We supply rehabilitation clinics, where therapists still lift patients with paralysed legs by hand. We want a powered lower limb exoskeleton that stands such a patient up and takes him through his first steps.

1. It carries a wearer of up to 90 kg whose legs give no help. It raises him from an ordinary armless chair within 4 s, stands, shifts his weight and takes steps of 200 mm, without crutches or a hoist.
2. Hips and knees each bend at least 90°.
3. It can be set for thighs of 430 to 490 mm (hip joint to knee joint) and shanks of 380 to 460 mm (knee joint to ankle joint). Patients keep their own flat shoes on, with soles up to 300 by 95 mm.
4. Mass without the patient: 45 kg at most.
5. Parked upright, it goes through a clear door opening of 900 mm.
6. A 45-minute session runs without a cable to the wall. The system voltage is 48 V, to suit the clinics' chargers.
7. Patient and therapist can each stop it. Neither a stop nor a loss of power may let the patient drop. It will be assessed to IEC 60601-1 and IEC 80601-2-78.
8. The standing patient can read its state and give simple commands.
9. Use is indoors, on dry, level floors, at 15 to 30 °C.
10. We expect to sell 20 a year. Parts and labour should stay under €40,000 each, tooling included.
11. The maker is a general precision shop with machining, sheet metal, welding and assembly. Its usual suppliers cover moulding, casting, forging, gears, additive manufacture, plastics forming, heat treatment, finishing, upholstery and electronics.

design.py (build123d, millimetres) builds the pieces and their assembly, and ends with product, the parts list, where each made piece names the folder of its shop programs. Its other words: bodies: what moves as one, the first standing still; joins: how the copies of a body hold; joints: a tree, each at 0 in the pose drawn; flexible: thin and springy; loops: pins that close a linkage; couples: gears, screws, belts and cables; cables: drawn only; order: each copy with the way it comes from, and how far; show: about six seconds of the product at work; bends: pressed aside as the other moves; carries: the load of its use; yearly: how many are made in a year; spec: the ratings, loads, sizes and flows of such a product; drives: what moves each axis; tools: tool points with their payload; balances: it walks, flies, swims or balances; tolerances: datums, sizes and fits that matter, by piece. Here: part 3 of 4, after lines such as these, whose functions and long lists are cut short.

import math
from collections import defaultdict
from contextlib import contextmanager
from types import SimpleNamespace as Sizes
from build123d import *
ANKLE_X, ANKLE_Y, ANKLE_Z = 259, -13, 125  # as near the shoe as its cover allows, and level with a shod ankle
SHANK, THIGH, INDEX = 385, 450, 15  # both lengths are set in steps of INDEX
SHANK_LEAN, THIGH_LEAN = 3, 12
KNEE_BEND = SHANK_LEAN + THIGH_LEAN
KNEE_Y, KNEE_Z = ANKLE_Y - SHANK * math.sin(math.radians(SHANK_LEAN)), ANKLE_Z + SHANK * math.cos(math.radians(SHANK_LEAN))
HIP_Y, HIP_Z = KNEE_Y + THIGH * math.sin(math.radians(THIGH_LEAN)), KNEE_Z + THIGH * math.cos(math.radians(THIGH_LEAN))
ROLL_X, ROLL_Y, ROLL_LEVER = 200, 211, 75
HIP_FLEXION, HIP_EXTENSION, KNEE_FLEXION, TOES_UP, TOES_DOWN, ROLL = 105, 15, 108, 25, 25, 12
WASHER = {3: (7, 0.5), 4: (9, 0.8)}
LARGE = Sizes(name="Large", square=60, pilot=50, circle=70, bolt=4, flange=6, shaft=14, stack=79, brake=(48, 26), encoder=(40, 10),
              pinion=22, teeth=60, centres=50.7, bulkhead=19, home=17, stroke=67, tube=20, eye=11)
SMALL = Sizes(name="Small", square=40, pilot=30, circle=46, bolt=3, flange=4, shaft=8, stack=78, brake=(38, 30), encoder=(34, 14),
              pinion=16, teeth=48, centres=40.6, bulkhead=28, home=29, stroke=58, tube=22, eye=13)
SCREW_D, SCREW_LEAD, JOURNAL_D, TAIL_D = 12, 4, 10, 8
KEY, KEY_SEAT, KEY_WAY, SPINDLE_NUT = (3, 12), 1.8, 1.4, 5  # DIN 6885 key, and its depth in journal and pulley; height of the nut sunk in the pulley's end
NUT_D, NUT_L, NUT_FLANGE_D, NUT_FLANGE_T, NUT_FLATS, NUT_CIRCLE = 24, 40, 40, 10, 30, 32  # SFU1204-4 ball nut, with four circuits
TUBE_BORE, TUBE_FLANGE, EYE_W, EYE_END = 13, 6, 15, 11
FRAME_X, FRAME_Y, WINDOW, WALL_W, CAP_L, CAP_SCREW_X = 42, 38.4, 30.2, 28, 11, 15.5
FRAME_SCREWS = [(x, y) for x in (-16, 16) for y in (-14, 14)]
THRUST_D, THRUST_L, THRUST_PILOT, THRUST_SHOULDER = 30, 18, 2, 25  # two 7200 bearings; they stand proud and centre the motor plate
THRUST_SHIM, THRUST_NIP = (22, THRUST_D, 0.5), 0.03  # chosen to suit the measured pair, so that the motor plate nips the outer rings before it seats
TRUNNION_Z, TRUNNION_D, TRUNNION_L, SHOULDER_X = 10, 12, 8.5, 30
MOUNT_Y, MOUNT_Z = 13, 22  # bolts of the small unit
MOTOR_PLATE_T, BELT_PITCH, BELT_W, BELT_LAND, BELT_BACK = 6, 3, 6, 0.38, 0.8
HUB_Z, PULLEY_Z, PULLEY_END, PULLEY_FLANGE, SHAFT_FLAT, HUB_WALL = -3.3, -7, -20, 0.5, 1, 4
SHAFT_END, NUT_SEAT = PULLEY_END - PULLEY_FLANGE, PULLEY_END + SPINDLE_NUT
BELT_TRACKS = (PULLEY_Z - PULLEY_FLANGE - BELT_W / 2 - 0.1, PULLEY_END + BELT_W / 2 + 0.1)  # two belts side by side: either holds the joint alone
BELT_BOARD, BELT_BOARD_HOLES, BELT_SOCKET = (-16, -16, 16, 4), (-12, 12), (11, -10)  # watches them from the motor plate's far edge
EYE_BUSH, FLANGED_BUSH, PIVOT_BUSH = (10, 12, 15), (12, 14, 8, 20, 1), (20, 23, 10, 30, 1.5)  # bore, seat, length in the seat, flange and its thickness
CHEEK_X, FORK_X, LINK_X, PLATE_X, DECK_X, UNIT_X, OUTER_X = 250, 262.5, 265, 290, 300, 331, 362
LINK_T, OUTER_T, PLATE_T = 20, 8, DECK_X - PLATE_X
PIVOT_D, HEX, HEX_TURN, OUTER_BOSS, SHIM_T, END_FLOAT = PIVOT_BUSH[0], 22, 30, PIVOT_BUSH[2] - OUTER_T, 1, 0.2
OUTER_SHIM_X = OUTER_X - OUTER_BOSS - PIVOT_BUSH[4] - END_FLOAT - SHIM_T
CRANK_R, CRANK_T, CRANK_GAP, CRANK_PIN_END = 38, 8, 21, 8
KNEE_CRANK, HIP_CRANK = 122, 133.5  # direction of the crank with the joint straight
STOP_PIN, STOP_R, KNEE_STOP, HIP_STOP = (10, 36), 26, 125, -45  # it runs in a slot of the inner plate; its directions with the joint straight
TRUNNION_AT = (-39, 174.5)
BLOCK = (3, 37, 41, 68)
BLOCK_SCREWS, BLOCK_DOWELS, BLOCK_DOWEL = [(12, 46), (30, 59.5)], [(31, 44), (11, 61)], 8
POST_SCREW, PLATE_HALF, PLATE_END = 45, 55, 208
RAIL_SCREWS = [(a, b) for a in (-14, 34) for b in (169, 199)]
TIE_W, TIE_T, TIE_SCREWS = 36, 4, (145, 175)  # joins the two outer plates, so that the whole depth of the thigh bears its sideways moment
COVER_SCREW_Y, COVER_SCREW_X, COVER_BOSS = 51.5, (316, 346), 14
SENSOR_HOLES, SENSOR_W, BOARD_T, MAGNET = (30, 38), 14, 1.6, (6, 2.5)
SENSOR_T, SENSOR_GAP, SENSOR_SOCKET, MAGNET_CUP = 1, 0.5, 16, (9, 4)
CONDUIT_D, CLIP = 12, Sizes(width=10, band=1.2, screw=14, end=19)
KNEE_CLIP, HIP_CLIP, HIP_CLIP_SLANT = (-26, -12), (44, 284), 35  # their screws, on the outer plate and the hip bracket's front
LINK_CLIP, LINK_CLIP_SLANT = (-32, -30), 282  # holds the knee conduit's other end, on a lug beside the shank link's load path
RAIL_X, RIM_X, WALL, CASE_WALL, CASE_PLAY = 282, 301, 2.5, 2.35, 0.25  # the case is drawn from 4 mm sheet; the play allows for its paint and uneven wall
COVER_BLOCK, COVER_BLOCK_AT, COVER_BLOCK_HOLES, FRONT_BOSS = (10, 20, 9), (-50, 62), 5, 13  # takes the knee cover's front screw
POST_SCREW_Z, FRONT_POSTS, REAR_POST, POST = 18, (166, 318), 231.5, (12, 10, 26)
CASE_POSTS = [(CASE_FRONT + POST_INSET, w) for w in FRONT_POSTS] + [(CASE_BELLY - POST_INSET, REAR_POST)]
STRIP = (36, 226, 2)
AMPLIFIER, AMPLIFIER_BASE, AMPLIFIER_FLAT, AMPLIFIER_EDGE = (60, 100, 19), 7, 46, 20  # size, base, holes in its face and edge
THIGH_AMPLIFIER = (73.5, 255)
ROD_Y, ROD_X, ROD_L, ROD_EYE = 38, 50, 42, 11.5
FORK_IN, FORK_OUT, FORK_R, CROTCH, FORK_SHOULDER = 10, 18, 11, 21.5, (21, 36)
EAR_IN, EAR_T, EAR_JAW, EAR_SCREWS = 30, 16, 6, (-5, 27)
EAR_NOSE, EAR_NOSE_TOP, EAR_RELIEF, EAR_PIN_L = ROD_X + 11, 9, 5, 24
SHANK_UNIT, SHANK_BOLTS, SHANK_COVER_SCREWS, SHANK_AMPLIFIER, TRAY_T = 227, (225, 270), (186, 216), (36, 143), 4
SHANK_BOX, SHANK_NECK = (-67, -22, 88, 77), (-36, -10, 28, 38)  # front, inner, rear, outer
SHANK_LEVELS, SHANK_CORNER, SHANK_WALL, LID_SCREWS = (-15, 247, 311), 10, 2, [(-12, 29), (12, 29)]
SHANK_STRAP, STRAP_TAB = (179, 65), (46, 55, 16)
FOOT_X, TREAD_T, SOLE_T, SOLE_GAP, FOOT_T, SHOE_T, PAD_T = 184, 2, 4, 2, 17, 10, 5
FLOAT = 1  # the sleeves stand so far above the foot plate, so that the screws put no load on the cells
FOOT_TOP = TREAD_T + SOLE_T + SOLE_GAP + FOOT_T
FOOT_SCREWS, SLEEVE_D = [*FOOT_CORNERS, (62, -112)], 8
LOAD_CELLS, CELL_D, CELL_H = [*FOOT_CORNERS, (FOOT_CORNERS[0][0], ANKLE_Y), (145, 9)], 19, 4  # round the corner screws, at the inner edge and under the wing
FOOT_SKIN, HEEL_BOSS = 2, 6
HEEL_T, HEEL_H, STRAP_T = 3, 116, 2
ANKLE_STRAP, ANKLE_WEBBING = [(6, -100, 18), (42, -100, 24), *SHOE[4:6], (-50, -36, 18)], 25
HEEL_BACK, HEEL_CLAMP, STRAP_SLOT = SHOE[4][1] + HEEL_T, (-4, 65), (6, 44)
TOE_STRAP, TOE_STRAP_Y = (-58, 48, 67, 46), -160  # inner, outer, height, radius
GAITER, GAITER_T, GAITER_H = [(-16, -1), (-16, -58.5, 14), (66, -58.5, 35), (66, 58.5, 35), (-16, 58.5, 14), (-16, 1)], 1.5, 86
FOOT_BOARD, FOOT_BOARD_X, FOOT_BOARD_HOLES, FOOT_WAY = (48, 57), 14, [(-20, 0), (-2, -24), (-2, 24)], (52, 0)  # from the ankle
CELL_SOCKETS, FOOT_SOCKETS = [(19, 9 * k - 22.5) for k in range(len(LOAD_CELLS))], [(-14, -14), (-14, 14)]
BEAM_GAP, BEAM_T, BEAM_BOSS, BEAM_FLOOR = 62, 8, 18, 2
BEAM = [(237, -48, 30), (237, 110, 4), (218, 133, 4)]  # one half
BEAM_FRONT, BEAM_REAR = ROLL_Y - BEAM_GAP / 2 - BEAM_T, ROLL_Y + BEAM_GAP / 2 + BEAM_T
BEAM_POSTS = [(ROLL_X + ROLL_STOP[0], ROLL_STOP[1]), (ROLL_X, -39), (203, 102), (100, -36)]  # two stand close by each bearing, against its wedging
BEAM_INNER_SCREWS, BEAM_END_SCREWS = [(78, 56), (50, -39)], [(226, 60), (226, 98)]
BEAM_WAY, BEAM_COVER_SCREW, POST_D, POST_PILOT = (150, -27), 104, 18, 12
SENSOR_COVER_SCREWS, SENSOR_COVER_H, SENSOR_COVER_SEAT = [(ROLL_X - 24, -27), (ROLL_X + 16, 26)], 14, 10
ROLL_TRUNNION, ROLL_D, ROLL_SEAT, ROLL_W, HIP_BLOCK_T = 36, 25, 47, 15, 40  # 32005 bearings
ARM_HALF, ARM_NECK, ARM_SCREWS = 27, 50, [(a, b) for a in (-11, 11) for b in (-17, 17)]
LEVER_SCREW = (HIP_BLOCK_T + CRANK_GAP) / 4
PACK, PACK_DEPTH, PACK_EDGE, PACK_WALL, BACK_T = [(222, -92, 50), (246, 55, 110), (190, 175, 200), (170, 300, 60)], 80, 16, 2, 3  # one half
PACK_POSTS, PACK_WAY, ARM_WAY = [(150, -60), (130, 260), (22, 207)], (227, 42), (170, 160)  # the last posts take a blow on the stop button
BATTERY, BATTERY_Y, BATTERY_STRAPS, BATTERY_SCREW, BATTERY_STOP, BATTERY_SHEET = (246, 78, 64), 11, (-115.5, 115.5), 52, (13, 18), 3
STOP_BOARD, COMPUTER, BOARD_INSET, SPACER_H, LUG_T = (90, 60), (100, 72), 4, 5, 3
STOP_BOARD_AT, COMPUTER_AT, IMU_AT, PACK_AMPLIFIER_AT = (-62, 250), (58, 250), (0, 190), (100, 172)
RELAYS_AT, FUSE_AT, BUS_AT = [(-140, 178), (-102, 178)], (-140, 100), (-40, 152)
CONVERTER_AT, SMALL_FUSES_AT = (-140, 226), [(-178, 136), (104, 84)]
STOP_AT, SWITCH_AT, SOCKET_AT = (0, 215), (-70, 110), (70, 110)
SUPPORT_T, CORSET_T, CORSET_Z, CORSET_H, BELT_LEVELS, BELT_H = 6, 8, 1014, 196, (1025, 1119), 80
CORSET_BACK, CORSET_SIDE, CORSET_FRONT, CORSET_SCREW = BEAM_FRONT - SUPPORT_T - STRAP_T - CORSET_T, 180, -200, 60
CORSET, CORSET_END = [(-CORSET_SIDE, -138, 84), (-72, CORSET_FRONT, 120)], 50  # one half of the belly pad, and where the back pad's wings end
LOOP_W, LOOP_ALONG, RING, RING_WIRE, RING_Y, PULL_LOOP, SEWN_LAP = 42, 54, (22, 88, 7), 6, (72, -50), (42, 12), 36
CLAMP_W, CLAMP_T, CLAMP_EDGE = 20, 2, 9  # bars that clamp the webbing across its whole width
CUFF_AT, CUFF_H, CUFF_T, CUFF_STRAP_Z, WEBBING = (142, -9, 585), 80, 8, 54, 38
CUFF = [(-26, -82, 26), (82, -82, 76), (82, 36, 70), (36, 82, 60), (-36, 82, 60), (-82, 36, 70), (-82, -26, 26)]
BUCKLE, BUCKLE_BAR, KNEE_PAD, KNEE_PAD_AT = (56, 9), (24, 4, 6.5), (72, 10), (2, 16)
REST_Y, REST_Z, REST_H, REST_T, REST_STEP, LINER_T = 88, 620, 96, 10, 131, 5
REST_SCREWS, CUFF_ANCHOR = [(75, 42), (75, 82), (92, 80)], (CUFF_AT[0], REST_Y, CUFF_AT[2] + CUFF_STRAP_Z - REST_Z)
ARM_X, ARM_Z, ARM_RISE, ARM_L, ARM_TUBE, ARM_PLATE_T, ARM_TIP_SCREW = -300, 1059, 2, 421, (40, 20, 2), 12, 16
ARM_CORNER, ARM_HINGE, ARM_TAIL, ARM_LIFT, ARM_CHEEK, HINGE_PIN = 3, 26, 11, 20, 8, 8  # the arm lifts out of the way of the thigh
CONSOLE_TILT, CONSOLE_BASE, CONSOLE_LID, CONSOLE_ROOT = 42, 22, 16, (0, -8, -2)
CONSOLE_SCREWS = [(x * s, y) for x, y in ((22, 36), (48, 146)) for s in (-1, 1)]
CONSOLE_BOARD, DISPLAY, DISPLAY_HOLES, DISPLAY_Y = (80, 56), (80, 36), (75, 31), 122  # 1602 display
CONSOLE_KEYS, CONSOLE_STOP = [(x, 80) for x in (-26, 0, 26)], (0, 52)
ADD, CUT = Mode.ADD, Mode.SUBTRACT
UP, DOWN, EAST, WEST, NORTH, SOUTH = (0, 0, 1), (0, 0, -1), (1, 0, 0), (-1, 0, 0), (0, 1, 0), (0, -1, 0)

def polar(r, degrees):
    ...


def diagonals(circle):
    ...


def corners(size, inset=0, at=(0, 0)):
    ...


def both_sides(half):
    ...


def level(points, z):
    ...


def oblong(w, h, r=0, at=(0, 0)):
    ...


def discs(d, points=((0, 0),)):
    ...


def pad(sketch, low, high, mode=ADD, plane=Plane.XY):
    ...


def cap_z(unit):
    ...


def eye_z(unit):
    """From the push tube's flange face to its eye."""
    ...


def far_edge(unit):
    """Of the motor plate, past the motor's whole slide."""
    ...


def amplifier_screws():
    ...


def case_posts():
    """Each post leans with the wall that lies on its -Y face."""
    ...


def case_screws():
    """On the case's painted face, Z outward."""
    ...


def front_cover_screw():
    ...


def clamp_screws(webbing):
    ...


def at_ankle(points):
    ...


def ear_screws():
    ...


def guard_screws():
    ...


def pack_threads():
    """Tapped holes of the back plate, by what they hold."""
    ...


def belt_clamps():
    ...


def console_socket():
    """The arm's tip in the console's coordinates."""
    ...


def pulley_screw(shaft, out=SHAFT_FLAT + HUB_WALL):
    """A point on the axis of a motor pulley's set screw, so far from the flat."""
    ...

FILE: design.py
def make_buckle(webbing):
    (length, high), width = BUCKLE, webbing + 7
    with BuildPart() as buckle:
        pad(oblong(length, width, 4), 0, high)
        chamfer(buckle.edges().group_by(Axis.Z)[-1], 2)
        pad(discs(16, [(-3, s * (width / 2 + 4)) for s in (-1, 1)]), 0, high, CUT)
        for x in (-BUCKLE_BAR[0], BUCKLE_BAR[0]):
            pad(oblong(9, webbing + 1, 0, (x, 0)), 0, high, CUT)
            pad(oblong(*BUCKLE_BAR[1:], 1.99, (x, STRAP_T + BUCKLE_BAR[2] / 2)), -webbing / 2 - 1, webbing / 2 + 1, plane=Plane.XZ)
    return buckle.part


# ======== Assembly: each copy is put in its place, on its body, in the order of the work
PLACES, BODIES = defaultdict(list), defaultdict(list)
JOINS, JOINTS, LOOPS, COUPLES, DRIVES, CABLES, BENDS, BENCHES = [], [], [], [], [], [], [], [[]]
WORLD = Location()
CONDUIT, POWER_LEAD, PLUS_LEAD, SIGNAL_LEAD = "#d2d2d0 plastic", "black rubber", "red plastic", "grey plastic"


def frame_at(origin, z_dir, x_dir=None):
    return Plane(origin, x_dir=x_dir, z_dir=z_dir).location


class Side:
    """Everything is laid out on the left; the right side is its mirror image."""

    def __init__(self, name, sign):
        self.name, self.sign = name, sign

    def hand(self, piece):
        return piece if self.sign > 0 else f"Mirrored {piece.lower()}"

    def point(self, frame, p=(0, 0, 0)):
        x, y, z = (frame * Pos(*p)).position
        return [self.sign * x, y, z]

    def way(self, frame, v):
        return [b - a for a, b in zip(self.point(frame), self.point(frame, v))]

    def place(self, frame, symmetry=Plane.YZ):
        """symmetry: the piece's own plane of symmetry, or the one between its two hands."""
        if self.sign > 0:
            return frame
        flip = lambda p: Vector(p) - symmetry.z_dir * 2 * (Vector(p) - symmetry.origin).dot(symmetry.z_dir)
        origin, x, z = (Vector(self.point(frame, flip(p))) for p in ((0, 0, 0), EAST, UP))
        return frame_at(origin, z - origin, x - origin)

    def note(self, piece, frame, body, symmetry=Plane.YZ):
        PLACES[piece].append(self.place(frame, symmetry))
        BODIES[body].append(f"{piece}-{len(PLACES[piece])}")
        return BODIES[body][-1]

    def put(self, piece, frame, body, way=UP, travel=60, symmetry=Plane.YZ, path=None, **joins):
        """way, path: where it comes from, in its own coordinates; a word, if it is wound or threaded in place."""
        copy = self.note(piece, frame, body, symmetry)
        how = {"in_place": way} if isinstance(way, str) else {"path": [self.way(frame, v) for v in path]} if path else {"from": self.way(frame, way), "travel": travel}
        BENCHES[-1].append({"put": [copy], **(how if BENCHES[-1] else {})})
        JOINS.extend([copy, other, kind] for kind, other in joins.items())
        return copy

    def put_unit(self, frame, parts, way=UP, travel=40):
        """The parts (piece, body, place in the frame) of one bought unit go in together."""
        copies = [self.note(piece, frame * (at[0] if at else WORLD), body) for piece, body, *at in parts]
        BENCHES[-1].append({"put": copies, **({"from": self.way(frame, way), "travel": travel} if BENCHES[-1] else {})})
        return copies

    def put_all(self, piece, frame, points, way, body, travel=None, **joins):
        """Screws, dowels and spacers that stand side by side."""
        copies = [self.note(piece, frame * frame_at(p, way), body) for p in points]
        BENCHES[-1].append({"put": copies, "from": self.way(frame, way), "travel": travel or float(piece.rpartition("x")[2]) + 3})
        JOINS.extend([copy, other, kind] for copy in copies for kind, other in joins.items())
        return copies

    @contextmanager
    def group(self, name, frame, way, travel):
        """What is put inside is built aside, and then goes in as one."""
        BENCHES.append([])
        yield
        steps = BENCHES.pop()
        BENCHES[-1].extend([{"group": name, "steps": steps}, {"put": ["@" + name], "from": self.way(frame, way), "travel": travel}])

    def cable(self, d, finish, frame, *runs):
        """runs: (body, point, point, ...); the cable runs smoothly through them."""
        spots = [(body, Vector(self.point(frame, p))) for body, *points in runs for p in points]
        legs = [(b[1] - a[1]).normalized() for a, b in zip(spots, spots[1:])]
        ways = [(a + b).normalized() for a, b in zip(legs[:1] + legs, legs + legs[-1:])]
        for end, before in ((0, 1), (-1, -2)):
            ways[end] = legs[end] * 2 * legs[end].dot(ways[before]) - ways[before]
        CABLES.append({"d": d, "finish": finish, "through": [[body, list(p), list(w)] for (body, p), w in zip(spots, ways)]})


LEFT, RIGHT = SIDES = Side("left", 1), Side("right", -1)
THIGH_FRAME = frame_at((0, KNEE_Y, KNEE_Z), EAST, NORTH) * Rot(0, 0, -THIGH_LEAN)
HIP_FRAME = THIGH_FRAME * Pos(0, THIGH) * Rot(0, 0, 180)
ANKLE_FRAME, FOOT_FRAME = Pos(ANKLE_X, ANKLE_Y, ANKLE_Z), Pos(FOOT_X, 0, 0)
SHANK_FRAME = ANKLE_FRAME * Rot(SHANK_LEAN, 0, 0)
FRONT_FRAME, REAR_FRAME = frame_at((0, BEAM_FRONT, HIP_Z), SOUTH, EAST), frame_at((0, BEAM_REAR, HIP_Z), SOUTH, EAST)
PACK_FRAME = frame_at((0, BEAM_REAR + BACK_T, HIP_Z), NORTH, WEST)
ARM_FRAME = Pos(ARM_X, BEAM_FRONT - ARM_PLATE_T, ARM_Z) * Rot(90 - ARM_RISE, 0, 0)
CONSOLE_FRAME = ARM_FRAME * Pos(0, 0, ARM_L) * console_socket().inverse()
UNIT_FRAMES = {}

def joint(name, kind, on, moves, at, axis, span=None, **more):
    JOINTS.append({"name": name, "type": kind, "on": on, "moves": moves, "at": at, "axis": list(axis), **({"range": span} if span else {}), **more})


def drive(name, motor, rated, peak, speed, **more):
    DRIVES.append({"joint": name, "by": motor, "rated": rated, "peak": peak, "speed": speed, "brake": True, **more})


def watch_belts(unit, frame, body):
    """The belt board, and its lead down the motor's corner to the encoder's plug."""
    far, corner, plug = far_edge(unit), unit.square / 2 - 3, diagonals(unit.encoder[0])[0][0]
    board = frame * frame_at((0, far + BOARD_T, -MOTOR_PLATE_T / 2), SOUTH, EAST)
    LEFT.put("Belt board", board, body, DOWN, 15)
    LEFT.put_all("Button screw M3x6", board, [(x, 0, 0) for x in BELT_BOARD_HOLES], DOWN, body)
    LEFT.cable(1.5, SIGNAL_LEAD, frame, (body, (BELT_SOCKET[0], far - 5, BELT_SOCKET[1] - MOTOR_PLATE_T / 2), (17, far - 3.5, -12), (18, far + 1.2, -5), (corner - 1, far + 0.5, 12),
               (corner, far - 4, 40), (corner, far - 4, unit.stack + 16), (plug, unit.centres + plug, unit.stack + unit.brake[1] + 7)))


def build_unit(side, name, unit, frame, eye, body):
    """A screw unit with its eye so far from the motor plate; both sides take the same one."""
    UNIT_FRAMES[name] = frame
    f, size, nut_z = side.place(frame), unit.name, eye - eye_z(unit)
    rod, screw, rotor = (f"{name} {part}" for part in ("rod", "screw", "rotor"))
    LEFT.put(f"{size} guide frame", f, body)
    LEFT.put_unit(f * Pos(0, 0, -THRUST_PILOT), [("Thrust bearing outer", body), ("Thrust bearing inner", screw)], DOWN)  # slip fits: motor plate and spindle nut clamp the rings
    with LEFT.group(f"{name} spindle", f, UP, 170):
        spindle, nut = LEFT.put_unit(f, [(f"{size} ball screw", screw), (f"{size} ball nut", rod, Pos(0, 0, nut_z))])
        tube = LEFT.put(f"{size} push tube", f * Pos(0, 0, nut_z), rod, travel=80)
        LEFT.put_all("Cap screw M4x16", f, level(diagonals(NUT_CIRCLE), nut_z - NUT_FLANGE_T), DOWN, rod)
        if unit is LARGE:
            LEFT.put("Eye bush", f * frame_at((-EYE_W / 2, 0, eye), EAST), rod, travel=20, press=tube)
    with LEFT.group(f"{name} cap", f, UP, 110):
        cap = LEFT.put(f"{size} guide cap", f * Pos(0, 0, cap_z(unit)), body)
        LEFT.put(f"{size} guide bush", f * Pos(0, 0, cap_z(unit)), body, DOWN, 15, press=cap)
    for s in (-1, 1):
        LEFT.put_all("Countersunk screw M4x12", f, [(s * CAP_SCREW_X, s * FRAME_Y / 2, cap_z(unit) + CAP_L / 2)], (0, s, 0), body)
    LEFT.put("Thrust shim", f * Pos(0, 0, -THRUST_PILOT - THRUST_SHIM[2]), body, DOWN, 25)
    LEFT.put("Pulley key", f * Pos(JOURNAL_D / 2 - KEY_SEAT + KEY[0] / 2, 0, (NUT_SEAT - THRUST_PILOT) / 2), screw, EAST, 5)
    LEFT.put(f"{size} motor plate", f, body, DOWN, 30)
    LEFT.put_all("Countersunk screw M4x16", f, level(FRAME_SCREWS, -MOTOR_PLATE_T), DOWN, body)
    m = f * Pos(0, unit.centres)
    with LEFT.group(f"{name} motor", f, UP, 190):
        motor = LEFT.put_unit(m, [(f"{size} motor stator", body), (f"{size} motor rotor", rotor), (f"{size} motor brake", body, Pos(0, 0, unit.stack)), (f"{size} motor encoder", body, Pos(0, 0, unit.stack + unit.brake[1]))])
        pinion = LEFT.put(f"{size} motor pulley", m, rotor, DOWN, 20, glue=motor[1])  # bonded, so that the joint doesn't hang on one set screw
        LEFT.put_all("Set screw M3x5", m, [pulley_screw(unit.shaft)], EAST, rotor)
    LEFT.put_all(f"{size} motor screw", m, level(diagonals(unit.circle), unit.flange), UP, body, 15)
    wheel = LEFT.put(f"{size} screw pulley", f, screw, DOWN, 20)
    LEFT.put("Spindle nut", f * Pos(0, 0, PULLEY_END), screw, DOWN, 10)
    belts = [LEFT.put(f"{size} belt", f * Pos(0, 0, z), body, "wound") for z in BELT_TRACKS]  # a matched pair, slipped over the flangeless pulley, then tensioned by the motor
    watch_belts(unit, f, body)
    for turning, place in ((rotor, m), (screw, f)):
        joint(turning, "hinge", body, turning, LEFT.point(place), LEFT.way(f, UP))
    joint(rod, "slide", body, rod, LEFT.point(f, (0, 0, eye)), LEFT.way(f, UP), [unit.home + NUT_L - nut_z, cap_z(unit) - TUBE_FLANGE - nut_z])
    COUPLES.append({"follows": screw, "drive": rod, "ratio": -360 / SCREW_LEAD, "between": [spindle, nut], "unit": True})
    COUPLES.extend({"follows": rotor, "drive": screw, "between": [pinion, wheel], "belt": belt} for belt in belts)
    return Sizes(motor=motor[:2], rod=rod, tube=tube)


def build_sensor(side, frame, body, shaft, shaft_body):
    """The magnet in a shaft's end, and the board over it."""
    cup = side.put("Magnet cup", frame * Pos(0, 0, -SENSOR_GAP), shaft_body, travel=10, glue=shaft)
    side.put("Sensor magnet", frame * Pos(0, 0, -SENSOR_GAP - MAGNET[1]), shaft_body, travel=10, glue=cup)
    side.put("Sensor board", frame, body, travel=10)
    side.put_all("Button screw M3x6", frame, [(0, y, SENSOR_T) for y in SENSOR_HOLES], UP, body)


def build_pelvis():
    depth, posts = BEAM_REAR - BEAM_FRONT, both_sides(BEAM_POSTS)
    cones = defaultdict(list)

    def beam(piece, frame, towards):
        copy = LEFT.put(piece, frame, "pelvis")
        for side in SIDES:
            cup, cone = side.put_unit(frame * Pos(towards * ROLL_X, 0, BEAM_BOSS - ROLL_W), [("Roll bearing cup", "pelvis"), ("Roll bearing cone", f"{side.name} hip")])
            JOINS.append([cup, copy, "press"])
            cones[side].append(cone)
            side.put("Flanged bush", frame * Pos(towards * ROLL_TRUNNION, ROLL_LEVER, BEAM_T), "pelvis", press=copy)
            side.put("Beam grommet", frame * Pos(towards * BEAM_WAY[0], BEAM_WAY[1], BEAM_FLOOR), "pelvis", travel=10)

    beam("Rear beam", REAR_FRAME, 1)
    pins = {}
    for side in SIDES:
        name, hip, axis = f"{side.name} hip roll", f"{side.name} hip", REAR_FRAME * Pos(ROLL_X, 0, depth / 2)
        frame = frame_at((ROLL_TRUNNION - TRUNNION_Z, ROLL_Y, HIP_Z + ROLL_LEVER), EAST, SOUTH)
        joint(name, "hinge", "pelvis", hip, side.point(axis), (0, -side.sign, 0), [-ROLL, ROLL])
        joint(f"{name} swing", "hinge", "pelvis", f"{name} unit", side.point(frame, (0, 0, TRUNNION_Z)), NORTH, [-1.5, 1.5])
        with side.group(name, axis, UP, 90):
            unit = build_unit(side, name, LARGE, frame, ROLL_X - ROLL_TRUNNION + TRUNNION_Z, f"{name} unit")
            block = side.put("Hip block", axis, hip, EAST, symmetry=Plane.XY)
            side.put("Lever pin", axis * Pos(0, ROLL_LEVER), hip)
            side.put_all("Set screw M5x6", axis, [(0, ROLL_LEVER + EYE_BUSH[0], s * LEVER_SCREW) for s in (-1, 1)], NORTH, hip)
            pins[side] = side.put("Roll pin", axis, hip, travel=70, press=block)
            for s in (-1, 1):
                side.put_all("Roll shim", axis, [(0, 0, s * HIP_BLOCK_T / 2)], (0, 0, s), hip, 25)  # chosen to take up the tapers' play
        LOOPS.append({"between": [unit.rod, hip], "at": side.point(axis, (0, ROLL_LEVER, 0)), "axis": NORTH})
        drive(name, unit.motor, 335, 460, 20)
    LEFT.put_all("Beam post", REAR_FRAME, level(posts, BEAM_T), UP, "pelvis", 80)
    LEFT.put_all("Button screw M8x20", REAR_FRAME, level(posts, 0), DOWN, "pelvis")
    with LEFT.group("front beam", FRONT_FRAME, UP, 40):
        beam("Front beam", FRONT_FRAME * Rot(0, 180, 0), -1)
    LEFT.put_all("Button screw M8x20", FRONT_FRAME, level(posts, 0), UP, "pelvis")
    for side in SIDES:
        JOINS.extend([cone, pins[side], "press"] for cone in cones[side])
        build_sensor(side, FRONT_FRAME * Pos(ROLL_X, 0), "pelvis", pins[side], f"{side.name} hip")
        side.put(f"{side.name.title()} sensor cover", FRONT_FRAME, "pelvis", travel=20)
        side.put_all("Button screw M3x16", FRONT_FRAME, level(SENSOR_COVER_SCREWS, SENSOR_COVER_SEAT), UP, "pelvis")
    guard = frame_at((0, ROLL_Y, HIP_Z + BEAM[0][1]), DOWN, EAST)
    LEFT.put("Belt guard", guard, "pelvis", travel=10)
    LEFT.put_all("Button screw M3x6", guard, level(guard_screws(), 1), UP, "pelvis")
    LEFT.put("Beam cover", REAR_FRAME, "pelvis", NORTH, 100)
    LEFT.put_all("Button screw M3x6", REAR_FRAME, [(s * BEAM_COVER_SCREW, BEAM[2][1] + 1, z) for s in (-1, 1) for z in (BEAM_T / 2, depth - BEAM_T / 2)], NORTH, "pelvis")


def build_module(side, name, frame, link_piece, link_turn, crank_turn, stop_turn, moving):
    """Knee or hip: bracket, link, plates, cranks and unit are stacked along the shaft."""
    thigh, hand, at = f"{side.name} thigh", side.name.title(), lambda z: frame * Pos(0, 0, z)
    crank, pin_at, gap = frame * Rot(0, 0, crank_turn), Vector(*polar(CRANK_R, crank_turn), UNIT_X), UNIT_X - CRANK_GAP / 2
    trunnion = Vector(*TRUNNION_AT, UNIT_X)
    along = (pin_at - trunnion).normalized()
    fork = side.put(f"{hand} {name.split()[1]} bracket", at(FORK_X), thigh)
    side.put("Pivot bush", at(FORK_X), thigh, press=fork)
    side.put_all("Dowel 8x30", frame, level(BLOCK_DOWELS, PLATE_X - 10), UP, thigh, press=fork)
    with side.group(f"{name} link", frame, UP, 70):
        shaft = side.put("Pivot shaft", crank * Pos(0, 0, LINK_X) * Rot(0, 0, HEX_TURN), moving)
        link = side.put(side.hand(link_piece), at(LINK_X + LINK_T / 2) * Rot(0, 0, link_turn), moving, DOWN, 70, press=shaft)  # it goes on warmed to 100 C, and grips without play
        side.put("Stop pin", at(LINK_X) * Pos(*polar(STOP_R, stop_turn)), moving, DOWN, press=link)
        side.put("Pivot shim", at(LINK_X - SHIM_T), moving, DOWN, 20)
    with side.group(f"{name} inner plate", frame, UP, 90):
        plate = side.put("Inner plate", at(PLATE_X + PLATE_T / 2), thigh, symmetry=Plane.XY)
        side.put("Flanged bush", frame * Pos(*TRUNNION_AT, DECK_X), thigh, press=plate)
    side.put_all("Cap screw M5x20", frame, [(POST_SCREW if link_piece == "Hip arm" else -POST_SCREW, 0, DECK_X)], UP, thigh)
    first = side.put("Crank plate", crank * Pos(0, 0, gap - CRANK_T), moving, symmetry=Plane.XZ, press=shaft)
    pin = side.put("Crank pin", crank * Pos(CRANK_R, 0, gap), moving, press=first)
    joint(f"{name} swing", "hinge", thigh, f"{name} unit", side.point(frame, trunnion), EAST, [-5, 7])
    with side.group(f"{name} unit", frame, UP, 90):
        unit = build_unit(side, name, LARGE, frame * frame_at(trunnion - along * TRUNNION_Z, along, DOWN), (pin_at - trunnion).length + TRUNNION_Z, f"{name} unit")
    JOINS.append([side.put("Crank plate", crank * Pos(0, 0, gap + CRANK_GAP), moving, symmetry=Plane.XZ, press=shaft), pin, "press"])
    side.put("Short sleeve", at(gap + CRANK_GAP + CRANK_T), moving)
    side.put("Pivot shim", at(OUTER_SHIM_X), moving)  # the stack is measured, and this shim chosen from 0.1 to 2 thick to leave the end float
    side.put("Spacer block", at(UNIT_X), thigh, travel=80, symmetry=Plane.XY)
    with side.group(f"{name} outer plate", frame, UP, 30):
        outer = side.put(f"{hand} outer plate", at(OUTER_X), thigh)
        side.put_all("Dowel 8x18", frame, level(BLOCK_DOWELS, OUTER_X + OUTER_T), DOWN, thigh, press=outer)
        side.put("Pivot bush", frame * frame_at((0, 0, OUTER_X - OUTER_BOSS), DOWN), thigh, press=outer)
        side.put("Flanged bush", frame * frame_at((*TRUNNION_AT, OUTER_X), DOWN), thigh, press=outer)
    side.put_all("Countersunk screw M8x100", frame, level(BLOCK_SCREWS, OUTER_X + OUTER_T), UP, thigh)
    build_sensor(side, at(OUTER_X + OUTER_T), thigh, shaft, moving)
    LOOPS.append({"between": [unit.rod, moving], "at": side.point(frame, pin_at), "axis": EAST})
    return unit.motor


def put_amplifier(side, frame, body, way=UP):
    side.put("Servo amplifier", frame, body, way, 80, Plane.XZ)


def clamp_conduits(side, thigh, shank):
    hip, knee = HIP_FRAME * frame_at((PLATE_HALF, *HIP_CLIP), EAST, SOUTH) * Rot(0, 0, -HIP_CLIP_SLANT), THIGH_FRAME * Pos(*KNEE_CLIP, OUTER_X + OUTER_T)
    link = THIGH_FRAME * Rot(0, 0, KNEE_BEND) * frame_at((*LINK_CLIP, LINK_X), DOWN, (*polar(-1, LINK_CLIP_SLANT), 0))
    side.put("Conduit clip", hip, thigh, UP, 20, Plane.XZ)
    side.put("Conduit clip", knee * frame_at((0, 0, 2 * CLIP.band), DOWN, EAST), thigh, DOWN, 20, Plane.XZ)
    side.put("Conduit clip", link, shank, UP, 20, Plane.XZ)
    for face, body in ((hip, thigh), (knee, thigh), (link, shank)):
        side.put_all("Button screw M4x10", face, [(0, 0, 2 * CLIP.band)], UP, body)


def rest_place(step):
    return Pos(0, 0, REST_Z) * Pos(0, *polar(step, 90 - THIGH_LEAN))


def buckle_place(loop, lift):
    a, b = Vector(*loop[-1][:2]), Vector(*loop[0][:2])
    return frame_at((a + b) / 2, (b - a).cross(Vector(UP)), b - a) * Pos(0, 0, lift)


def put_clamp(side, piece, frame, webbing, screw, body):
    side.put(piece, frame, body, travel=15)
    side.put_all(screw, frame, level(clamp_screws(webbing), CLAMP_T), UP, body, 25)


def build_thigh(side):
    f, hand = THIGH_FRAME, side.name.title()
    hip, thigh, shank, pitch, knee = (f"{side.name} {n}" for n in ("hip", "thigh", "shank", "hip pitch", "knee"))
    joint(pitch, "hinge", hip, thigh, side.point(HIP_FRAME, (0, 0, DECK_X)), WEST, [-HIP_EXTENSION - THIGH_LEAN, HIP_FLEXION - THIGH_LEAN])
    joint(knee, "hinge", thigh, shank, side.point(f, (0, 0, DECK_X)), EAST, [-KNEE_BEND, KNEE_FLEXION - KNEE_BEND])
    side.put(f"{hand} thigh rail", f * Pos(0, 0, RAIL_X), thigh)
    with side.group(knee, f, UP, 70):
        drive(knee, build_module(side, knee, f, "Shank link", KNEE_BEND, KNEE_CRANK + KNEE_BEND, KNEE_STOP + KNEE_BEND, shank), 118, 215, 50)
    with side.group(pitch, f, UP, 130):
        drive(pitch, build_module(side, pitch, HIP_FRAME, "Hip arm", 180 + THIGH_LEAN, HIP_CRANK + THIGH_LEAN, HIP_STOP + THIGH_LEAN, hip), 125, 175, 50)
    for frame in (f, HIP_FRAME):
        side.put_all("Cap screw M6x18", frame, level(RAIL_SCREWS, RAIL_X), DOWN, thigh)
    side.put("Thigh tie", f * Pos(0, 0, OUTER_X + OUTER_T), thigh)
    for frame in (f, HIP_FRAME):
        side.put_all("Button screw M8x12", frame, [(0, y, OUTER_X + OUTER_T + TIE_T) for y in TIE_SCREWS], UP, thigh)
    put_amplifier(side, f * frame_at((*THIGH_AMPLIFIER, DECK_X + AMPLIFIER[0] / 2), EAST, DOWN), thigh, WEST)
    side.put_all("Cap screw M3x10", f, level(amplifier_screws(), DECK_X - 4), DOWN, thigh, 30)
    clamp_conduits(side, thigh, shank)
    for post in case_posts():
        side.put("Case post", f * post, thigh, path=[(0, 0, 3), (0, -20, 0)])
    side.put_all("Cap screw M4x25", f, level(CASE_POSTS, RAIL_X), DOWN, thigh)
    side.put("Cover block", f * Pos(*COVER_BLOCK_AT, DECK_X), thigh, WEST, 30)
    side.put_all("Button screw M3x16", f, [(COVER_BLOCK_AT[0], COVER_BLOCK_AT[1] - COVER_BLOCK_HOLES, PLATE_X)], DOWN, thigh)
    side.put(f"{hand} knee cover", f * Pos(0, 0, RIM_X), thigh, travel=90)
    side.put_all("Button screw M3x20", f, [front_cover_screw()], WEST, thigh)
    side.put_all("Button screw M4x20", f, [(BLOCK[2] + COVER_BOSS, COVER_SCREW_Y, x) for x in COVER_SCREW_X], EAST, thigh)
    side.put(f"{hand} thigh case", f * Pos(0, 0, RIM_X), thigh, travel=90)
    low, _, rear = case_screws()
    half = (FRONT_POSTS[1] - FRONT_POSTS[0]) / 2
    side.put("Case strip", f * Pos(0, half) * low, thigh, travel=20)
    side.put_all("Button screw M4x12", f * Pos(0, half) * low, [(0, s * half, STRIP[2]) for s in (-1, 1)], UP, thigh)
    side.put_all("Button screw M4x12", f * rear, [(0, 0, 0)], UP, thigh)
    side.put("Knee pad", f * Pos(*KNEE_PAD_AT, CHEEK_X - KNEE_PAD[1] / 2), thigh, DOWN, glue=f"{hand} knee bracket-1")
    for step in (REST_STEP, 0):
        rest = rest_place(step)
        copy = side.put(f"{hand} thigh rest", rest, thigh, WEST, 20)
        side.put_all("Button screw M6x25", rest, [(RAIL_X - REST_T, y, z) for y, z in REST_SCREWS], WEST, thigh)
        side.put(side.hand("Rest liner"), rest, thigh, SOUTH, 40, glue=copy)
    anchor = rest * frame_at(CUFF_ANCHOR, SOUTH, EAST)
    side.put("Cuff spacer", anchor, thigh, travel=10)
    with side.group(f"{side.name} cuff", WORLD, SOUTH, 200):
        cuff = side.put(side.hand("Cuff"), Pos(CUFF_AT), thigh)
        buckle = side.put("Buckle", Pos(CUFF_AT) * Pos(0, 0, CUFF_STRAP_Z) * buckle_place(CUFF, CUFF_T), thigh)
        side.put("Cuff strap", Pos(CUFF_AT) * Pos(0, 0, CUFF_STRAP_Z - WEBBING / 2), thigh, "threaded", symmetry=Plane.XY.offset(WEBBING / 2), glue=cuff, tie=buckle)  # one end is sewn round its bar, the other locks in the buckle
    put_clamp(side, "Strap clamp", anchor * Pos(0, 0, LINER_T + STRAP_T), WEBBING, "Button screw M5x16", thigh)


def build_foot(side):
    f, a, foot = FOOT_FRAME, Pos(ANKLE_X, ANKLE_Y, FOOT_TOP), f"{side.name} foot"
    holes = [(x + FOOT_BOARD_X, y) for x, y in FOOT_BOARD_HOLES]
    with side.group(f"{foot} plate", f, DOWN, 40):
        plate = side.put(side.hand("Foot plate"), f * Pos(0, 0, FOOT_TOP), foot)
        side.put_all("Board spacer", a, level(holes, 0), UP, foot, 10)
        side.put("Foot board", a * Pos(FOOT_BOARD_X, 0, SPACER_H), foot, symmetry=Plane.XZ)
        side.put_all("Cap screw M3x10", a, level(holes, SPACER_H + BOARD_T), UP, foot)
        collar = side.put("Gaiter ring", a, foot, symmetry=Plane.XZ, glue=plate)
        side.put("Toe strap", f * frame_at((0, TOE_STRAP_Y, FOOT_TOP), SOUTH, EAST), foot, "threaded", symmetry=Plane.XY.offset(WEBBING / 2), tie=plate)
        side.put("Heel strap", f * frame_at((HEEL_CLAMP[0] - WEBBING / 2, 0, FOOT_TOP), EAST, NORTH), foot, "threaded", symmetry=Plane.XY.offset(WEBBING / 2))
        put_clamp(side, "Strap clamp", f * frame_at((*HEEL_CLAMP, FOOT_TOP - HEEL_BOSS - STRAP_T), DOWN, NORTH), WEBBING, "Button screw M5x8", foot)
    side.put_all("Button screw M6x30", f, level(ear_screws(), FOOT_TOP - FOOT_T), DOWN, foot)
    with side.group(f"{foot} sole", f, DOWN, 40):
        sole = side.put("Sole plate", f * Pos(0, 0, TREAD_T + SOLE_T / 2), foot, symmetry=Plane.XY)
        side.put("Tread", f * Pos(0, 0, TREAD_T / 2), foot, DOWN, symmetry=Plane.XY, glue=sole)
        side.put_all("Load cell", f, level(LOAD_CELLS, TREAD_T + SOLE_T), UP, foot, 10, glue=sole)
    for piece, z in (("Sole sleeve", TREAD_T + SOLE_T), ("Wide washer", FOOT_TOP + FLOAT), ("Button screw M4x25", FOOT_TOP + FLOAT + 1)):
        side.put_all(piece, f, level(FOOT_SCREWS, z), UP, foot, 20)
    return plate, collar


def build_shoe(side, plate):
    f, foot = FOOT_FRAME * Pos(0, 0, FOOT_TOP), f"{side.name} foot"
    shoe = side.put("Shoe sole", f * Pos(0, 0, SHOE_T / 2), foot, symmetry=Plane.XY, glue=plate)
    side.put("Foot pad", f * Pos(0, 0, SHOE_T + PAD_T / 2), foot, symmetry=Plane.XY, glue=shoe)
    heel = side.put("Heel cup", f, foot, "wound", symmetry=Plane.XY.offset(HEEL_H / 2), glue=shoe)
    JOINS.append([heel, f"Heel strap-{SIDES.index(side) + 1}", "sew"])
    strap = f * Pos(0, 0, HEEL_H - ANKLE_WEBBING - 2)
    buckle = side.put("Ankle buckle", strap * Pos(0, 0, ANKLE_WEBBING / 2) * buckle_place(ANKLE_STRAP, HEEL_T), foot)
    side.put("Ankle strap", strap, foot, "threaded", symmetry=Plane.XY.offset(ANKLE_WEBBING / 2), sew=heel, tie=buckle)


def build_shank(side):
    f, a = SHANK_FRAME, ANKLE_FRAME
    shank, cross, foot, pitch, roll = (f"{side.name} {n}" for n in ("shank", "ankle cross", "foot", "ankle pitch", "ankle roll"))
    joint(pitch, "hinge", shank, cross, side.point(a), WEST, [-TOES_DOWN - SHANK_LEAN, TOES_UP - SHANK_LEAN])
    joint(roll, "hinge", cross, foot, side.point(a), (0, -side.sign, 0), [-ROLL, ROLL])
    column = side.put("Shank frame", f * Plane.XZ.location, shank, symmetry=Plane.XY)
    for s in (-1, 1):
        side.put("Flanged bush", f * frame_at((s * FORK_IN, 0, 0), (-s, 0, 0), DOWN), shank, path=[(0, 0, 10), (30, 0, 0)], press=column)
    spider = side.put("Ankle cross", a * frame_at((0, 0, 0), NORTH, WEST), cross, SOUTH, 40)
    pin = side.put("Ankle pin", a * frame_at((0, 0, 0), EAST, NORTH), cross, travel=50)
    side.put_all("Set screw M5x6", a, [(0, 0, -11)], DOWN, cross)
    build_sensor(side, f * frame_at((FORK_OUT, 0, 0), EAST, NORTH), shank, pin, cross)
    ears = {}
    for s in (-1, 1):
        with side.group(f"{side.name} {'front' if s < 0 else 'rear'} ear", a, (0, s, 0), 40):
            ears[s] = side.put("Foot ear" if s == side.sign else "Mirrored foot ear", a * frame_at((0, s * ROD_Y, 0), (0, -s, 0), (s, 0, 0)), foot)
            side.put("Flanged bush", a * frame_at((0, s * EAR_IN, 0), (0, -s, 0)), foot, press=ears[s])
    build_sensor(side, a * frame_at((0, EAR_IN + EAR_T, 0), NORTH, EAST), foot, spider, cross)
    plate, collar = build_foot(side)
    mount, back, motors = SHANK_UNIT - MOUNT_Z, ROD_Y + FRAME_X / 2, []
    side.put_all("Dowel 6x45", f, [(ROD_X, -22.5, mount)], NORTH, shank, press=column)
    for s, name in ((-1, f"{side.name} front ankle"), (1, f"{side.name} rear ankle")):
        link, ball = f"{name} link", (f.inverse() * a * Pos(ROD_X, s * ROD_Y)).position
        eye = Vector(ROD_X, s * ROD_Y, ball.Z + math.sqrt(ROD_L ** 2 - (ball.Y - s * ROD_Y) ** 2))
        bottom = f * frame_at(ball, EAST, (eye - ball).cross(Vector(EAST)))
        top = bottom * Pos(0, ROD_L)
        with side.group(f"{name} unit", f, (0, s, 0), 60):
            unit = build_unit(side, name, SMALL, f * frame_at((ROD_X, s * ROD_Y, SHANK_UNIT), DOWN, SOUTH), SHANK_UNIT - eye.Z, shank)
            with side.group(link, f, DOWN, 30):
                rod = side.put("Ankle link", bottom, link)
                for place, body in ((top, unit.rod), (bottom, foot)):
                    JOINS.append([side.put_unit(place, [("Link bearing race", link), ("Link bearing ball", body)])[0], rod, "press"])
            side.put_all("Dowel 8x20", top, [(0, 0, -10)], UP, unit.rod, press=unit.tube)
        joint(link, "ball", unit.rod, link, side.point(top), side.way(top, NORTH), [-12, 12])
        LOOPS.append({"between": [link, foot], "type": "ball", "at": side.point(bottom), "axis": EAST})
        side.put("Ear pin", bottom * Pos(0, 0, EAR_NOSE - ROD_X - EAR_PIN_L), foot, travel=30, press=ears[s])
        if s > 0:
            side.put("Amplifier tray", f * frame_at((0, back + TRAY_T / 2, 0), SOUTH, EAST), shank, DOWN, symmetry=Plane.XY)
        side.put_all("Cap screw M6x55", f, [(ROD_X + k * MOUNT_Y, s * back + TRAY_T * (s > 0), mount) for k in (-1, 1)], (0, s, 0), shank)
        motors.append(unit.motor)
    drive(pitch, motors[0], 130, 200, 30, **{"with": roll})
    drive(roll, motors[1], 185, 300, 20, **{"with": pitch})
    amplifier = f * frame_at((SHANK_AMPLIFIER[0], back + TRAY_T, SHANK_AMPLIFIER[1]), NORTH, WEST)
    put_amplifier(side, amplifier, shank)
    side.put_all("Cap screw M3x10", amplifier, [(0, s * AMPLIFIER_FLAT, AMPLIFIER_BASE) for s in (-1, 1)], UP, shank)
    return plate, side.put("Gaiter", Pos(ANKLE_X, ANKLE_Y, FOOT_TOP), foot, "wound", symmetry=Plane.XZ, glue=collar)


def cover_shank(side, gaiter):
    """Cover and lid close round the shank from both sides, once it is bolted on and plugged in."""
    f, shank, hand, (_, inner, rear, outer) = SHANK_FRAME, f"{side.name} shank", side.name.title(), SHANK_BOX
    cover = side.put(f"{hand} shank cover", f, shank, EAST, 100)
    side.put_all("Countersunk screw M4x16", f, [(outer, 0, z) for z in SHANK_COVER_SCREWS], EAST, shank)
    lid = side.put(f"{hand} shank lid", f, shank, WEST, 40)
    side.put_all("Countersunk screw M4x12", f, [(inner, *p) for p in LID_SCREWS], WEST, shank)
    BENDS.extend([[gaiter, cover], [gaiter, lid]])
    middle = side.place(f * Pos((inner + outer) / 2, 0, SHANK_STRAP[0]))
    strap = LEFT.put("Shank strap", middle, shank, "wound", tie=cover)  # wound the same way on both legs, and closed by hook and loop
    tab = ((inner - outer + STRAP_TAB[0]) / 2 - STRAP_TAB[2], rear + 2 * GAITER_T + 0.1 + STRAP_T / 2, SHANK_STRAP[1] / 2)
    LEFT.put("Strap tab", middle * frame_at(tab, NORTH, EAST), shank, travel=10, sew=strap)


def build_leg(side):
    shank, hip = f"{side.name} shank", f"{side.name} hip"
    pad_frame = frame_at((LINK_X, ROLL_Y, HIP_Z), EAST, NORTH)
    side.put_all("Dowel 6x18", pad_frame, [(a, 0, -10) for a, _ in ARM_SCREWS[::2]], UP, hip, press=f"Hip block-{SIDES.index(side) + 1}")
    with side.group(f"{side.name} leg", WORLD, EAST, 250):
        build_thigh(side)
        with side.group(shank, SHANK_FRAME, DOWN, 200):
            plate, gaiter = build_shank(side)
        side.put_all("Cap screw M8x35", SHANK_FRAME, [(LINK_X - ANKLE_X, 0, z) for z in SHANK_BOLTS], WEST, shank, 70)
        cover_shank(side, gaiter)
        build_shoe(side, plate)
    side.put_all("Button screw M8x35", pad_frame, level(ARM_SCREWS, LINK_T), UP, hip)


def put_panel_part(piece, frame, body, d, wall=WALL):
    LEFT.put(piece, frame, body, travel=40)
    LEFT.put(f"Panel nut M{d}", frame * Pos(0, 0, -wall - 3), body, DOWN, 35)


def screw_lugs(points, lug):
    """The washers keep the screws' tips off the beam behind the back plate."""
    LEFT.put_all("Washer M3", PACK_FRAME, level(points, lug), UP, "pelvis", 10)
    LEFT.put_all("Button screw M3x6", PACK_FRAME, level(points, lug + WASHER[3][1]), UP, "pelvis")


def build_backpack():
    f, threads, body = PACK_FRAME, pack_threads(), "pelvis"
    plate = LEFT.put("Back plate", f, body)
    LEFT.put("Lead grommet", f * Pos(*ARM_WAY), body, travel=10)
    LEFT.put_all("Conduit bush", f, level(both_sides([PACK_WAY]), 0), UP, body, 20, glue=plate)
    LEFT.put_all("Button screw M6x10", f, level(both_sides(BEAM_INNER_SCREWS), 0), UP, body)
    LEFT.put("Battery", f * Pos(0, BATTERY_Y), body)
    for s in (-1, 1):
        LEFT.put("Battery stop", f * frame_at((s * BATTERY[0] / 2, BATTERY_Y + s * (BATTERY[1] / 2 - 4), 0), (0, -s, 0), (s, 0, 0)), body, NORTH, 80)
    for x in BATTERY_STRAPS:
        LEFT.put("Battery strap", f * frame_at((x - 8, BATTERY_Y, 0), EAST, NORTH), body, NORTH, 80)
    screw_lugs(threads.straps, BATTERY_SHEET)
    for piece, at in (("Inertial unit", IMU_AT), ("Main fuse", FUSE_AT), ("Distribution block", BUS_AT), ("Converter", CONVERTER_AT),
                      *[("Relay", at) for at in RELAYS_AT], *zip(("Logic fuse", "Charging fuse"), SMALL_FUSES_AT)):
        LEFT.put(piece, f * Pos(*at), body)
    screw_lugs(threads.units, LUG_T)
    put_amplifier(LEFT, f * Pos(*PACK_AMPLIFIER_AT) * Rot(0, 0, 90), body)
    LEFT.put_all("Cap screw M3x10", f, level(threads.amplifier, AMPLIFIER_BASE), UP, body)
    LEFT.put_all("Board spacer", f, level(threads.boards, 0), UP, body, 30)
    LEFT.put("Stop board", f * Pos(*STOP_BOARD_AT, SPACER_H), body)
    LEFT.put("Computer", f * Pos(*COMPUTER_AT, SPACER_H), body)
    LEFT.put_all("Cap screw M3x10", f, level(threads.boards, SPACER_H + BOARD_T), UP, body)
    LEFT.put_all("Standoff", f, level(both_sides(PACK_POSTS), 0), UP, body, 80)
    LEFT.put_all("Button screw M4x12", f, level(both_sides(PACK_POSTS), -BACK_T), DOWN, body)
    with LEFT.group("backpack shell", f, UP, 100):
        LEFT.put("Backpack shell", f, body)
        for piece, at in (("Emergency stop", STOP_AT), ("Main switch", SWITCH_AT), ("Charging socket", SOCKET_AT)):
            put_panel_part(piece, f * Pos(*at, PACK_DEPTH + PACK_WALL), body, 16, PACK_WALL)
    LEFT.put_all("Button screw M4x12", f, level(both_sides(PACK_POSTS), PACK_DEPTH + PACK_WALL), UP, body)


def build_ring(side, name, frame):
    """It is captive in the eyes of both belts."""
    with side.group(name, frame, UP, 20):
        first = side.put("Belt ring half", frame, "pelvis", symmetry=Plane.XY)
        side.put("Belt ring half", frame * Rot(0, 0, 180), "pelvis", NORTH, 20, Plane.XY, weld=first)

def build_harness():
    body, skin = "pelvis", CORSET_T + STRAP_T
    LEFT.put("Back support", FRONT_FRAME, body)
    LEFT.put_all("Button screw M6x14", FRONT_FRAME, level(both_sides(BEAM_INNER_SCREWS), SUPPORT_T), UP, body)
    with LEFT.group("corset", WORLD, UP, 220):
        back, corset = LEFT.put("Corset back", Pos(0, 0, CORSET_Z), body), LEFT.put("Corset", Pos(0, 0, CORSET_Z), body, SOUTH)
        for z in BELT_LEVELS:
            for side, y in zip(SIDES, RING_Y):
                build_ring(side, f"{side.name} ring at {z}", frame_at((CORSET_SIDE + skin + RING_WIRE / 2 + 0.1, y, z + BELT_H / 2), EAST, SOUTH))
            LEFT.put("Back belt", Pos(0, 0, z), body, "threaded", glue=back)
            LEFT.put("Corset belt", Pos(0, 0, z), body, "threaded")  # it slides on the belly pad, captive under the keepers
        start, end = (Vector(-p[0], p[1]) for p in CORSET[::-1])
        slant = (end - start).normalized()
        for side, at, along in ((LEFT, Vector(0, CORSET_FRONT), Vector(EAST)), *[(side, start + slant * LOOP_ALONG, slant) for side in SIDES]):
            side.put("Belt loop", Pos(0, 0, CORSET_Z + CORSET_H / 2) * frame_at(at, along, UP) * Pos(0, CORSET_T, -LOOP_W / 2), body, NORTH, 20, Plane.XY.offset(LOOP_W / 2), glue=corset)
    for x, z in belt_clamps():
        put_clamp(LEFT, "Belt clamp", frame_at((x, CORSET_BACK + CORSET_T, z), SOUTH, EAST), BELT_H, "Button screw M5x8", body)


def build_console():
    f, body, board_z, display_z = CONSOLE_FRAME, "console", WALL - CONSOLE_BASE + 7, CONSOLE_LID - WALL - 6
    joint("console arm", "hinge", "pelvis", body, LEFT.point(ARM_FRAME, (0, 0, ARM_HINGE)), WEST, [0, ARM_LIFT], holds_by="hand")  # it lies on its stop by its own weight only, so it can't crush a hand
    plate = LEFT.put("Arm plate", FRONT_FRAME, "pelvis", travel=20)
    LEFT.put_all("Cap screw M6x20", FRONT_FRAME, [(-x, y, ARM_PLATE_T) for x, y in BEAM_END_SCREWS], UP, "pelvis")
    with LEFT.group("console", ARM_FRAME, UP, 60):
        arm = LEFT.put("Console arm", ARM_FRAME, body)
        LEFT.put("Arm bush", ARM_FRAME * Pos(0, 0, -ARM_TAIL), body, DOWN, 20, glue=arm)
        LEFT.put("Console base", f, body, Plane(console_socket()).z_dir, 40)
        for s in (-1, 1):
            LEFT.put_all("Tapping screw 2.9x13", ARM_FRAME, [(s * ARM_TUBE[0] / 2, 0, ARM_L - ARM_TIP_SCREW)], (s, 0, 0), body)
        LEFT.put("Console board", f * Pos(0, DISPLAY_Y, board_z), body)
        LEFT.put_all("Tapping screw 2.9x9.5", f, level(corners(CONSOLE_BOARD, BOARD_INSET, (0, DISPLAY_Y)), board_z + BOARD_T), UP, body)
        with LEFT.group("console lid", f, UP, 30):
            LEFT.put("Console lid", f, body)
            LEFT.put("Display", f * Pos(0, DISPLAY_Y, display_z), body, DOWN, 20)
            LEFT.put_all("Tapping screw 2.2x6.5", f, level(corners(DISPLAY_HOLES, at=(0, DISPLAY_Y)), display_z - BOARD_T), DOWN, body)
            for at in CONSOLE_KEYS:
                put_panel_part("Console key", f * Pos(*at, CONSOLE_LID), body, 12)
            put_panel_part("Console stop", f * Pos(*CONSOLE_STOP, CONSOLE_LID), body, 16)
        LEFT.put_all("Tapping screw 2.9x9.5", f, level(CONSOLE_SCREWS, -3), DOWN, body, 35)
    for s in (-1, 1):
        LEFT.put_all("Dowel 8x18", ARM_FRAME, [(s * (ARM_TUBE[0] / 2 + ARM_CHEEK - 18), 0, ARM_HINGE)], (s, 0, 0), "pelvis", press=plate)


def wire_leg(side):
    """Two conduits in the open. The leads lie under the covers, those of knee and hip in bows that take up the units' swing"""
    hip, thigh, shank, foot, hip_unit, knee_unit = (f"{side.name} {n}" for n in ("hip", "thigh", "shank", "foot", "hip pitch unit", "knee unit"))
    side.cable(CONDUIT_D, CONDUIT, WORLD, ("pelvis", (227, 262, 991.6), (227.1, 244, 991.6), (232, 209, 992)), (hip, (247, 170, 991), (245, 127, 993), (242, 86, 1002), (239, 38, 1005)),
               (thigh, (232, 6, 983), (240, -8, 942), (270.2, -11.1, 912.2), (282.5, -12.9, 903.8), (304, -16, 889)))  # hip conduit
    side.cable(CONDUIT_D, CONDUIT, THIGH_FRAME, (thigh, (-40, -3, 365.2), (-40.1, -17, 365.2), (-46, -48, 363), (-62, -84, 352), (-78, -102, 324), (-80, -96, 291), (-60, -76, 266)),
               (shank, (-27.5, -55.2, 257.8), (-16.8, -49.7, 257.8), (-11.9, -47.2, 257.8)))  # knee conduit, from thigh to shank: 255 long, of which the bent knee needs 235
    side.cable(8, SIGNAL_LEAD, THIGH_FRAME, (thigh, (-62, 375, 304), (-57, 360, 324), (-52, 340, 345), (-37, 320, 366), (-8, 314, 380), (25, 320, 381), (57, 323, 372), (80, 314, 354),
               (86, 295, 330)))  # 48 V and CAN, hip conduit to thigh amplifier
    side.cable(6, SIGNAL_LEAD, THIGH_FRAME, (thigh, (86, 215, 330), (80, 199, 348), (48, 189, 364), (30, 172, 368), (26, 148, 371), (25, 126, 374), (20, 104, 377), (5, 85, 379),
               (-18, 69, 378), (-38, 47, 374), (-40, 20, 367), (-40, -3, 365)))  # 48 V and CAN, thigh amplifier to knee conduit
    side.cable(5, POWER_LEAD, THIGH_FRAME, (thigh, (86, 215, 316), (90, 202, 326), (88.5, 188.5, 336), (82.5, 173.5, 340), (74, 159, 338)), (knee_unit, (56, 132.5, 326), (46, 120.5, 319)))  # knee motor
    side.cable(3, POWER_LEAD, THIGH_FRAME, (thigh, (86, 215, 308), (89.5, 200, 318.5), (89, 184, 327), (82.5, 167, 328.5), (73, 152, 323.5)),
               (knee_unit, (52.5, 126, 307.5), (43.5, 110.5, 308), (38, 96, 318)))  # knee brake
    side.cable(3, SIGNAL_LEAD, THIGH_FRAME, (thigh, (86, 215, 344), (86.5, 199, 353), (85.5, 182, 360.5), (80.5, 164.5, 361), (71, 155, 349), (62, 150, 333.5)),
               (knee_unit, (47, 128.5, 308.5), (41.5, 111.5, 304.5), (37, 94, 306), (32, 79.5, 316)))  # knee encoder
    side.cable(2.5, SIGNAL_LEAD, THIGH_FRAME, (thigh, (86, 215, 352), (73, 192.5, 357.5), (42, 183.5, 360.5), (38.5, 148.5, 369), (38.5, 111.5, 371.5), (32, 76, 372.5),
               (18.5, 44.5, 373.5), (0, 16, 374)))  # knee sensor
    side.cable(5, POWER_LEAD, THIGH_FRAME, (thigh, (86, 295, 316), (83.5, 312, 312.5), (76.5, 327.5, 309)), (hip_unit, (47, 343.5, 304.5), (30.5, 341, 307.5), (15.5, 334.5, 314)))  # hip pitch motor
    side.cable(3, POWER_LEAD, THIGH_FRAME, (thigh, (86, 295, 308), (83.5, 313.5, 306.5), (78, 331.5, 304.5), (69, 348, 304.5)), (hip_unit, (37, 365.5, 307), (18.5, 363.5, 310), (1.5, 357.5, 314.5)))  # hip pitch brake
    side.cable(3, SIGNAL_LEAD, THIGH_FRAME, (thigh, (86, 295, 344), (80.5, 308, 357.5), (62, 317.5, 363.5), (45, 331.5, 359), (29.5, 347, 354), (14.5, 361.5, 349)),
               (hip_unit, (-2, 373.5, 344.5)))  # hip pitch encoder
    side.cable(2.5, SIGNAL_LEAD, THIGH_FRAME, (thigh, (86, 295, 352), (84, 329.5, 356.5), (75.5, 359.5, 363), (55.5, 387, 373), (29, 412.5, 376), (0, 434, 374)))  # hip pitch sensor
    side.cable(6, CONDUIT, SHANK_FRAME, (shank, (-1.2, -23.7, 342.5), (-3, -13, 341.5), (-7, -3, 331), (-4, 0, 318), (-1, 0, 309), (-4, 1, 299), (-8.5, 9, 288), (-8.5, 22, 277), (-1, 43, 262),
               (13, 65, 241), (26, 76, 213), (36, 76, 183)))  # 48 V and CAN, knee conduit to shank amplifier; it enters the cover between the link's ribs
    side.cable(4, POWER_LEAD, SHANK_FRAME, (shank, (10, 76, 181.5), (-7.5, 61.5, 172.5), (-15.5, 39, 165), (-16, 13.5, 160.5), (-16.5, -10, 159), (-10.5, -29, 158)))  # front ankle motor
    side.cable(3, POWER_LEAD, SHANK_FRAME, (shank, (10, 76, 178), (-5.5, 63, 164.5), (-14.5, 44, 153), (-15.5, 21, 144.5), (-11.5, -2.5, 138.5), (-5, -25.5, 134)))  # front ankle brake
    side.cable(3, SIGNAL_LEAD, SHANK_FRAME, (shank, (10, 76, 174.5), (-6, 62, 159), (-15, 42.5, 144.5), (-15, 19.5, 132), (-10.5, -4, 121.5), (-3.5, -27, 112)))  # front ankle encoder
    side.cable(4, POWER_LEAD, SHANK_FRAME, (shank, (10, 76, 111.5), (-10, 74.5, 127.5), (-17, 59.5, 143), (-10.5, 47, 158)))  # rear ankle motor
    side.cable(3, POWER_LEAD, SHANK_FRAME, (shank, (10, 76, 108), (1.5, 69.5, 118), (-3, 60, 126.5), (-5, 50.5, 134)))  # rear ankle brake
    side.cable(3, SIGNAL_LEAD, SHANK_FRAME, (shank, (10, 76, 104.5), (-1, 65, 108.5), (-3.5, 49, 112)))  # rear ankle encoder
    side.cable(2.5, SIGNAL_LEAD, SHANK_FRAME, (shank, (32, 76, 103), (28.5, 58.5, 68.5), (25, 30, 41.5), (22, 0, 16)))  # ankle pitch sensor
    side.cable(3, SIGNAL_LEAD, ANKLE_FRAME, (shank, (40, 72, 107), (35, 62, 79), (30, 32, 55), (30, 8, 28)), (foot, (30, -2, -8), (20, 8, -38), (6, -4, -66), (0, -14, -90)))  # foot board, with a bow for both ankle axes
    side.cable(2, SIGNAL_LEAD, ANKLE_FRAME, (foot, (0, 14, -90), (5, 26, -74), (7, 42, -59), (5, 49.5, -39.5), (0, 50, -16)))  # ankle roll sensor
    front, back = ([(120, y, 5), (108, y, 4), (70, y, 4.5), (56, y, 8.5), (40, y, 8), (18, y + turn, 5)] for y, turn in ((-22, -14), (-6, 16)))  # under the foot plate's ribs, and over the sole plate's bars
    forward = [*front, (-6, -108, 5), (-10, -130, 8), (-10, -152, 4.5)]
    tails = {0: [*forward, (-44, -236, 5)], 1: [*forward, (42, -236, 5)], 4: [*front, (-40, -32, 5)], 2: [*back, (-44, 118, 5)], 3: [*back, (24, 110, 5), (36, 130, 8)], 5: [(133, -3, 8)]}
    for k, ((x, y), (n, tail)) in enumerate(zip(CELL_SOCKETS, tails.items())):  # load cells
        socket, way = (Vector(*p) for p in at_ankle([(FOOT_BOARD_X + x, y), FOOT_WAY]))
        way, cell = way + Vector(0, 1.6 * k - 4), Vector(*LOAD_CELLS[n], TREAD_T + SOLE_T + 1.5)
        run = [socket + (0, 0, 35), (socket + way) / 2 + (0, 0, 42), way + (0, 0, 30), way + (0, 0, 15), *tail]
        side.cable(1.5, SIGNAL_LEAD, FOOT_FRAME, (foot, *run, cell + (Vector(run[-1]) - cell).normalized() * CELL_D / 2))
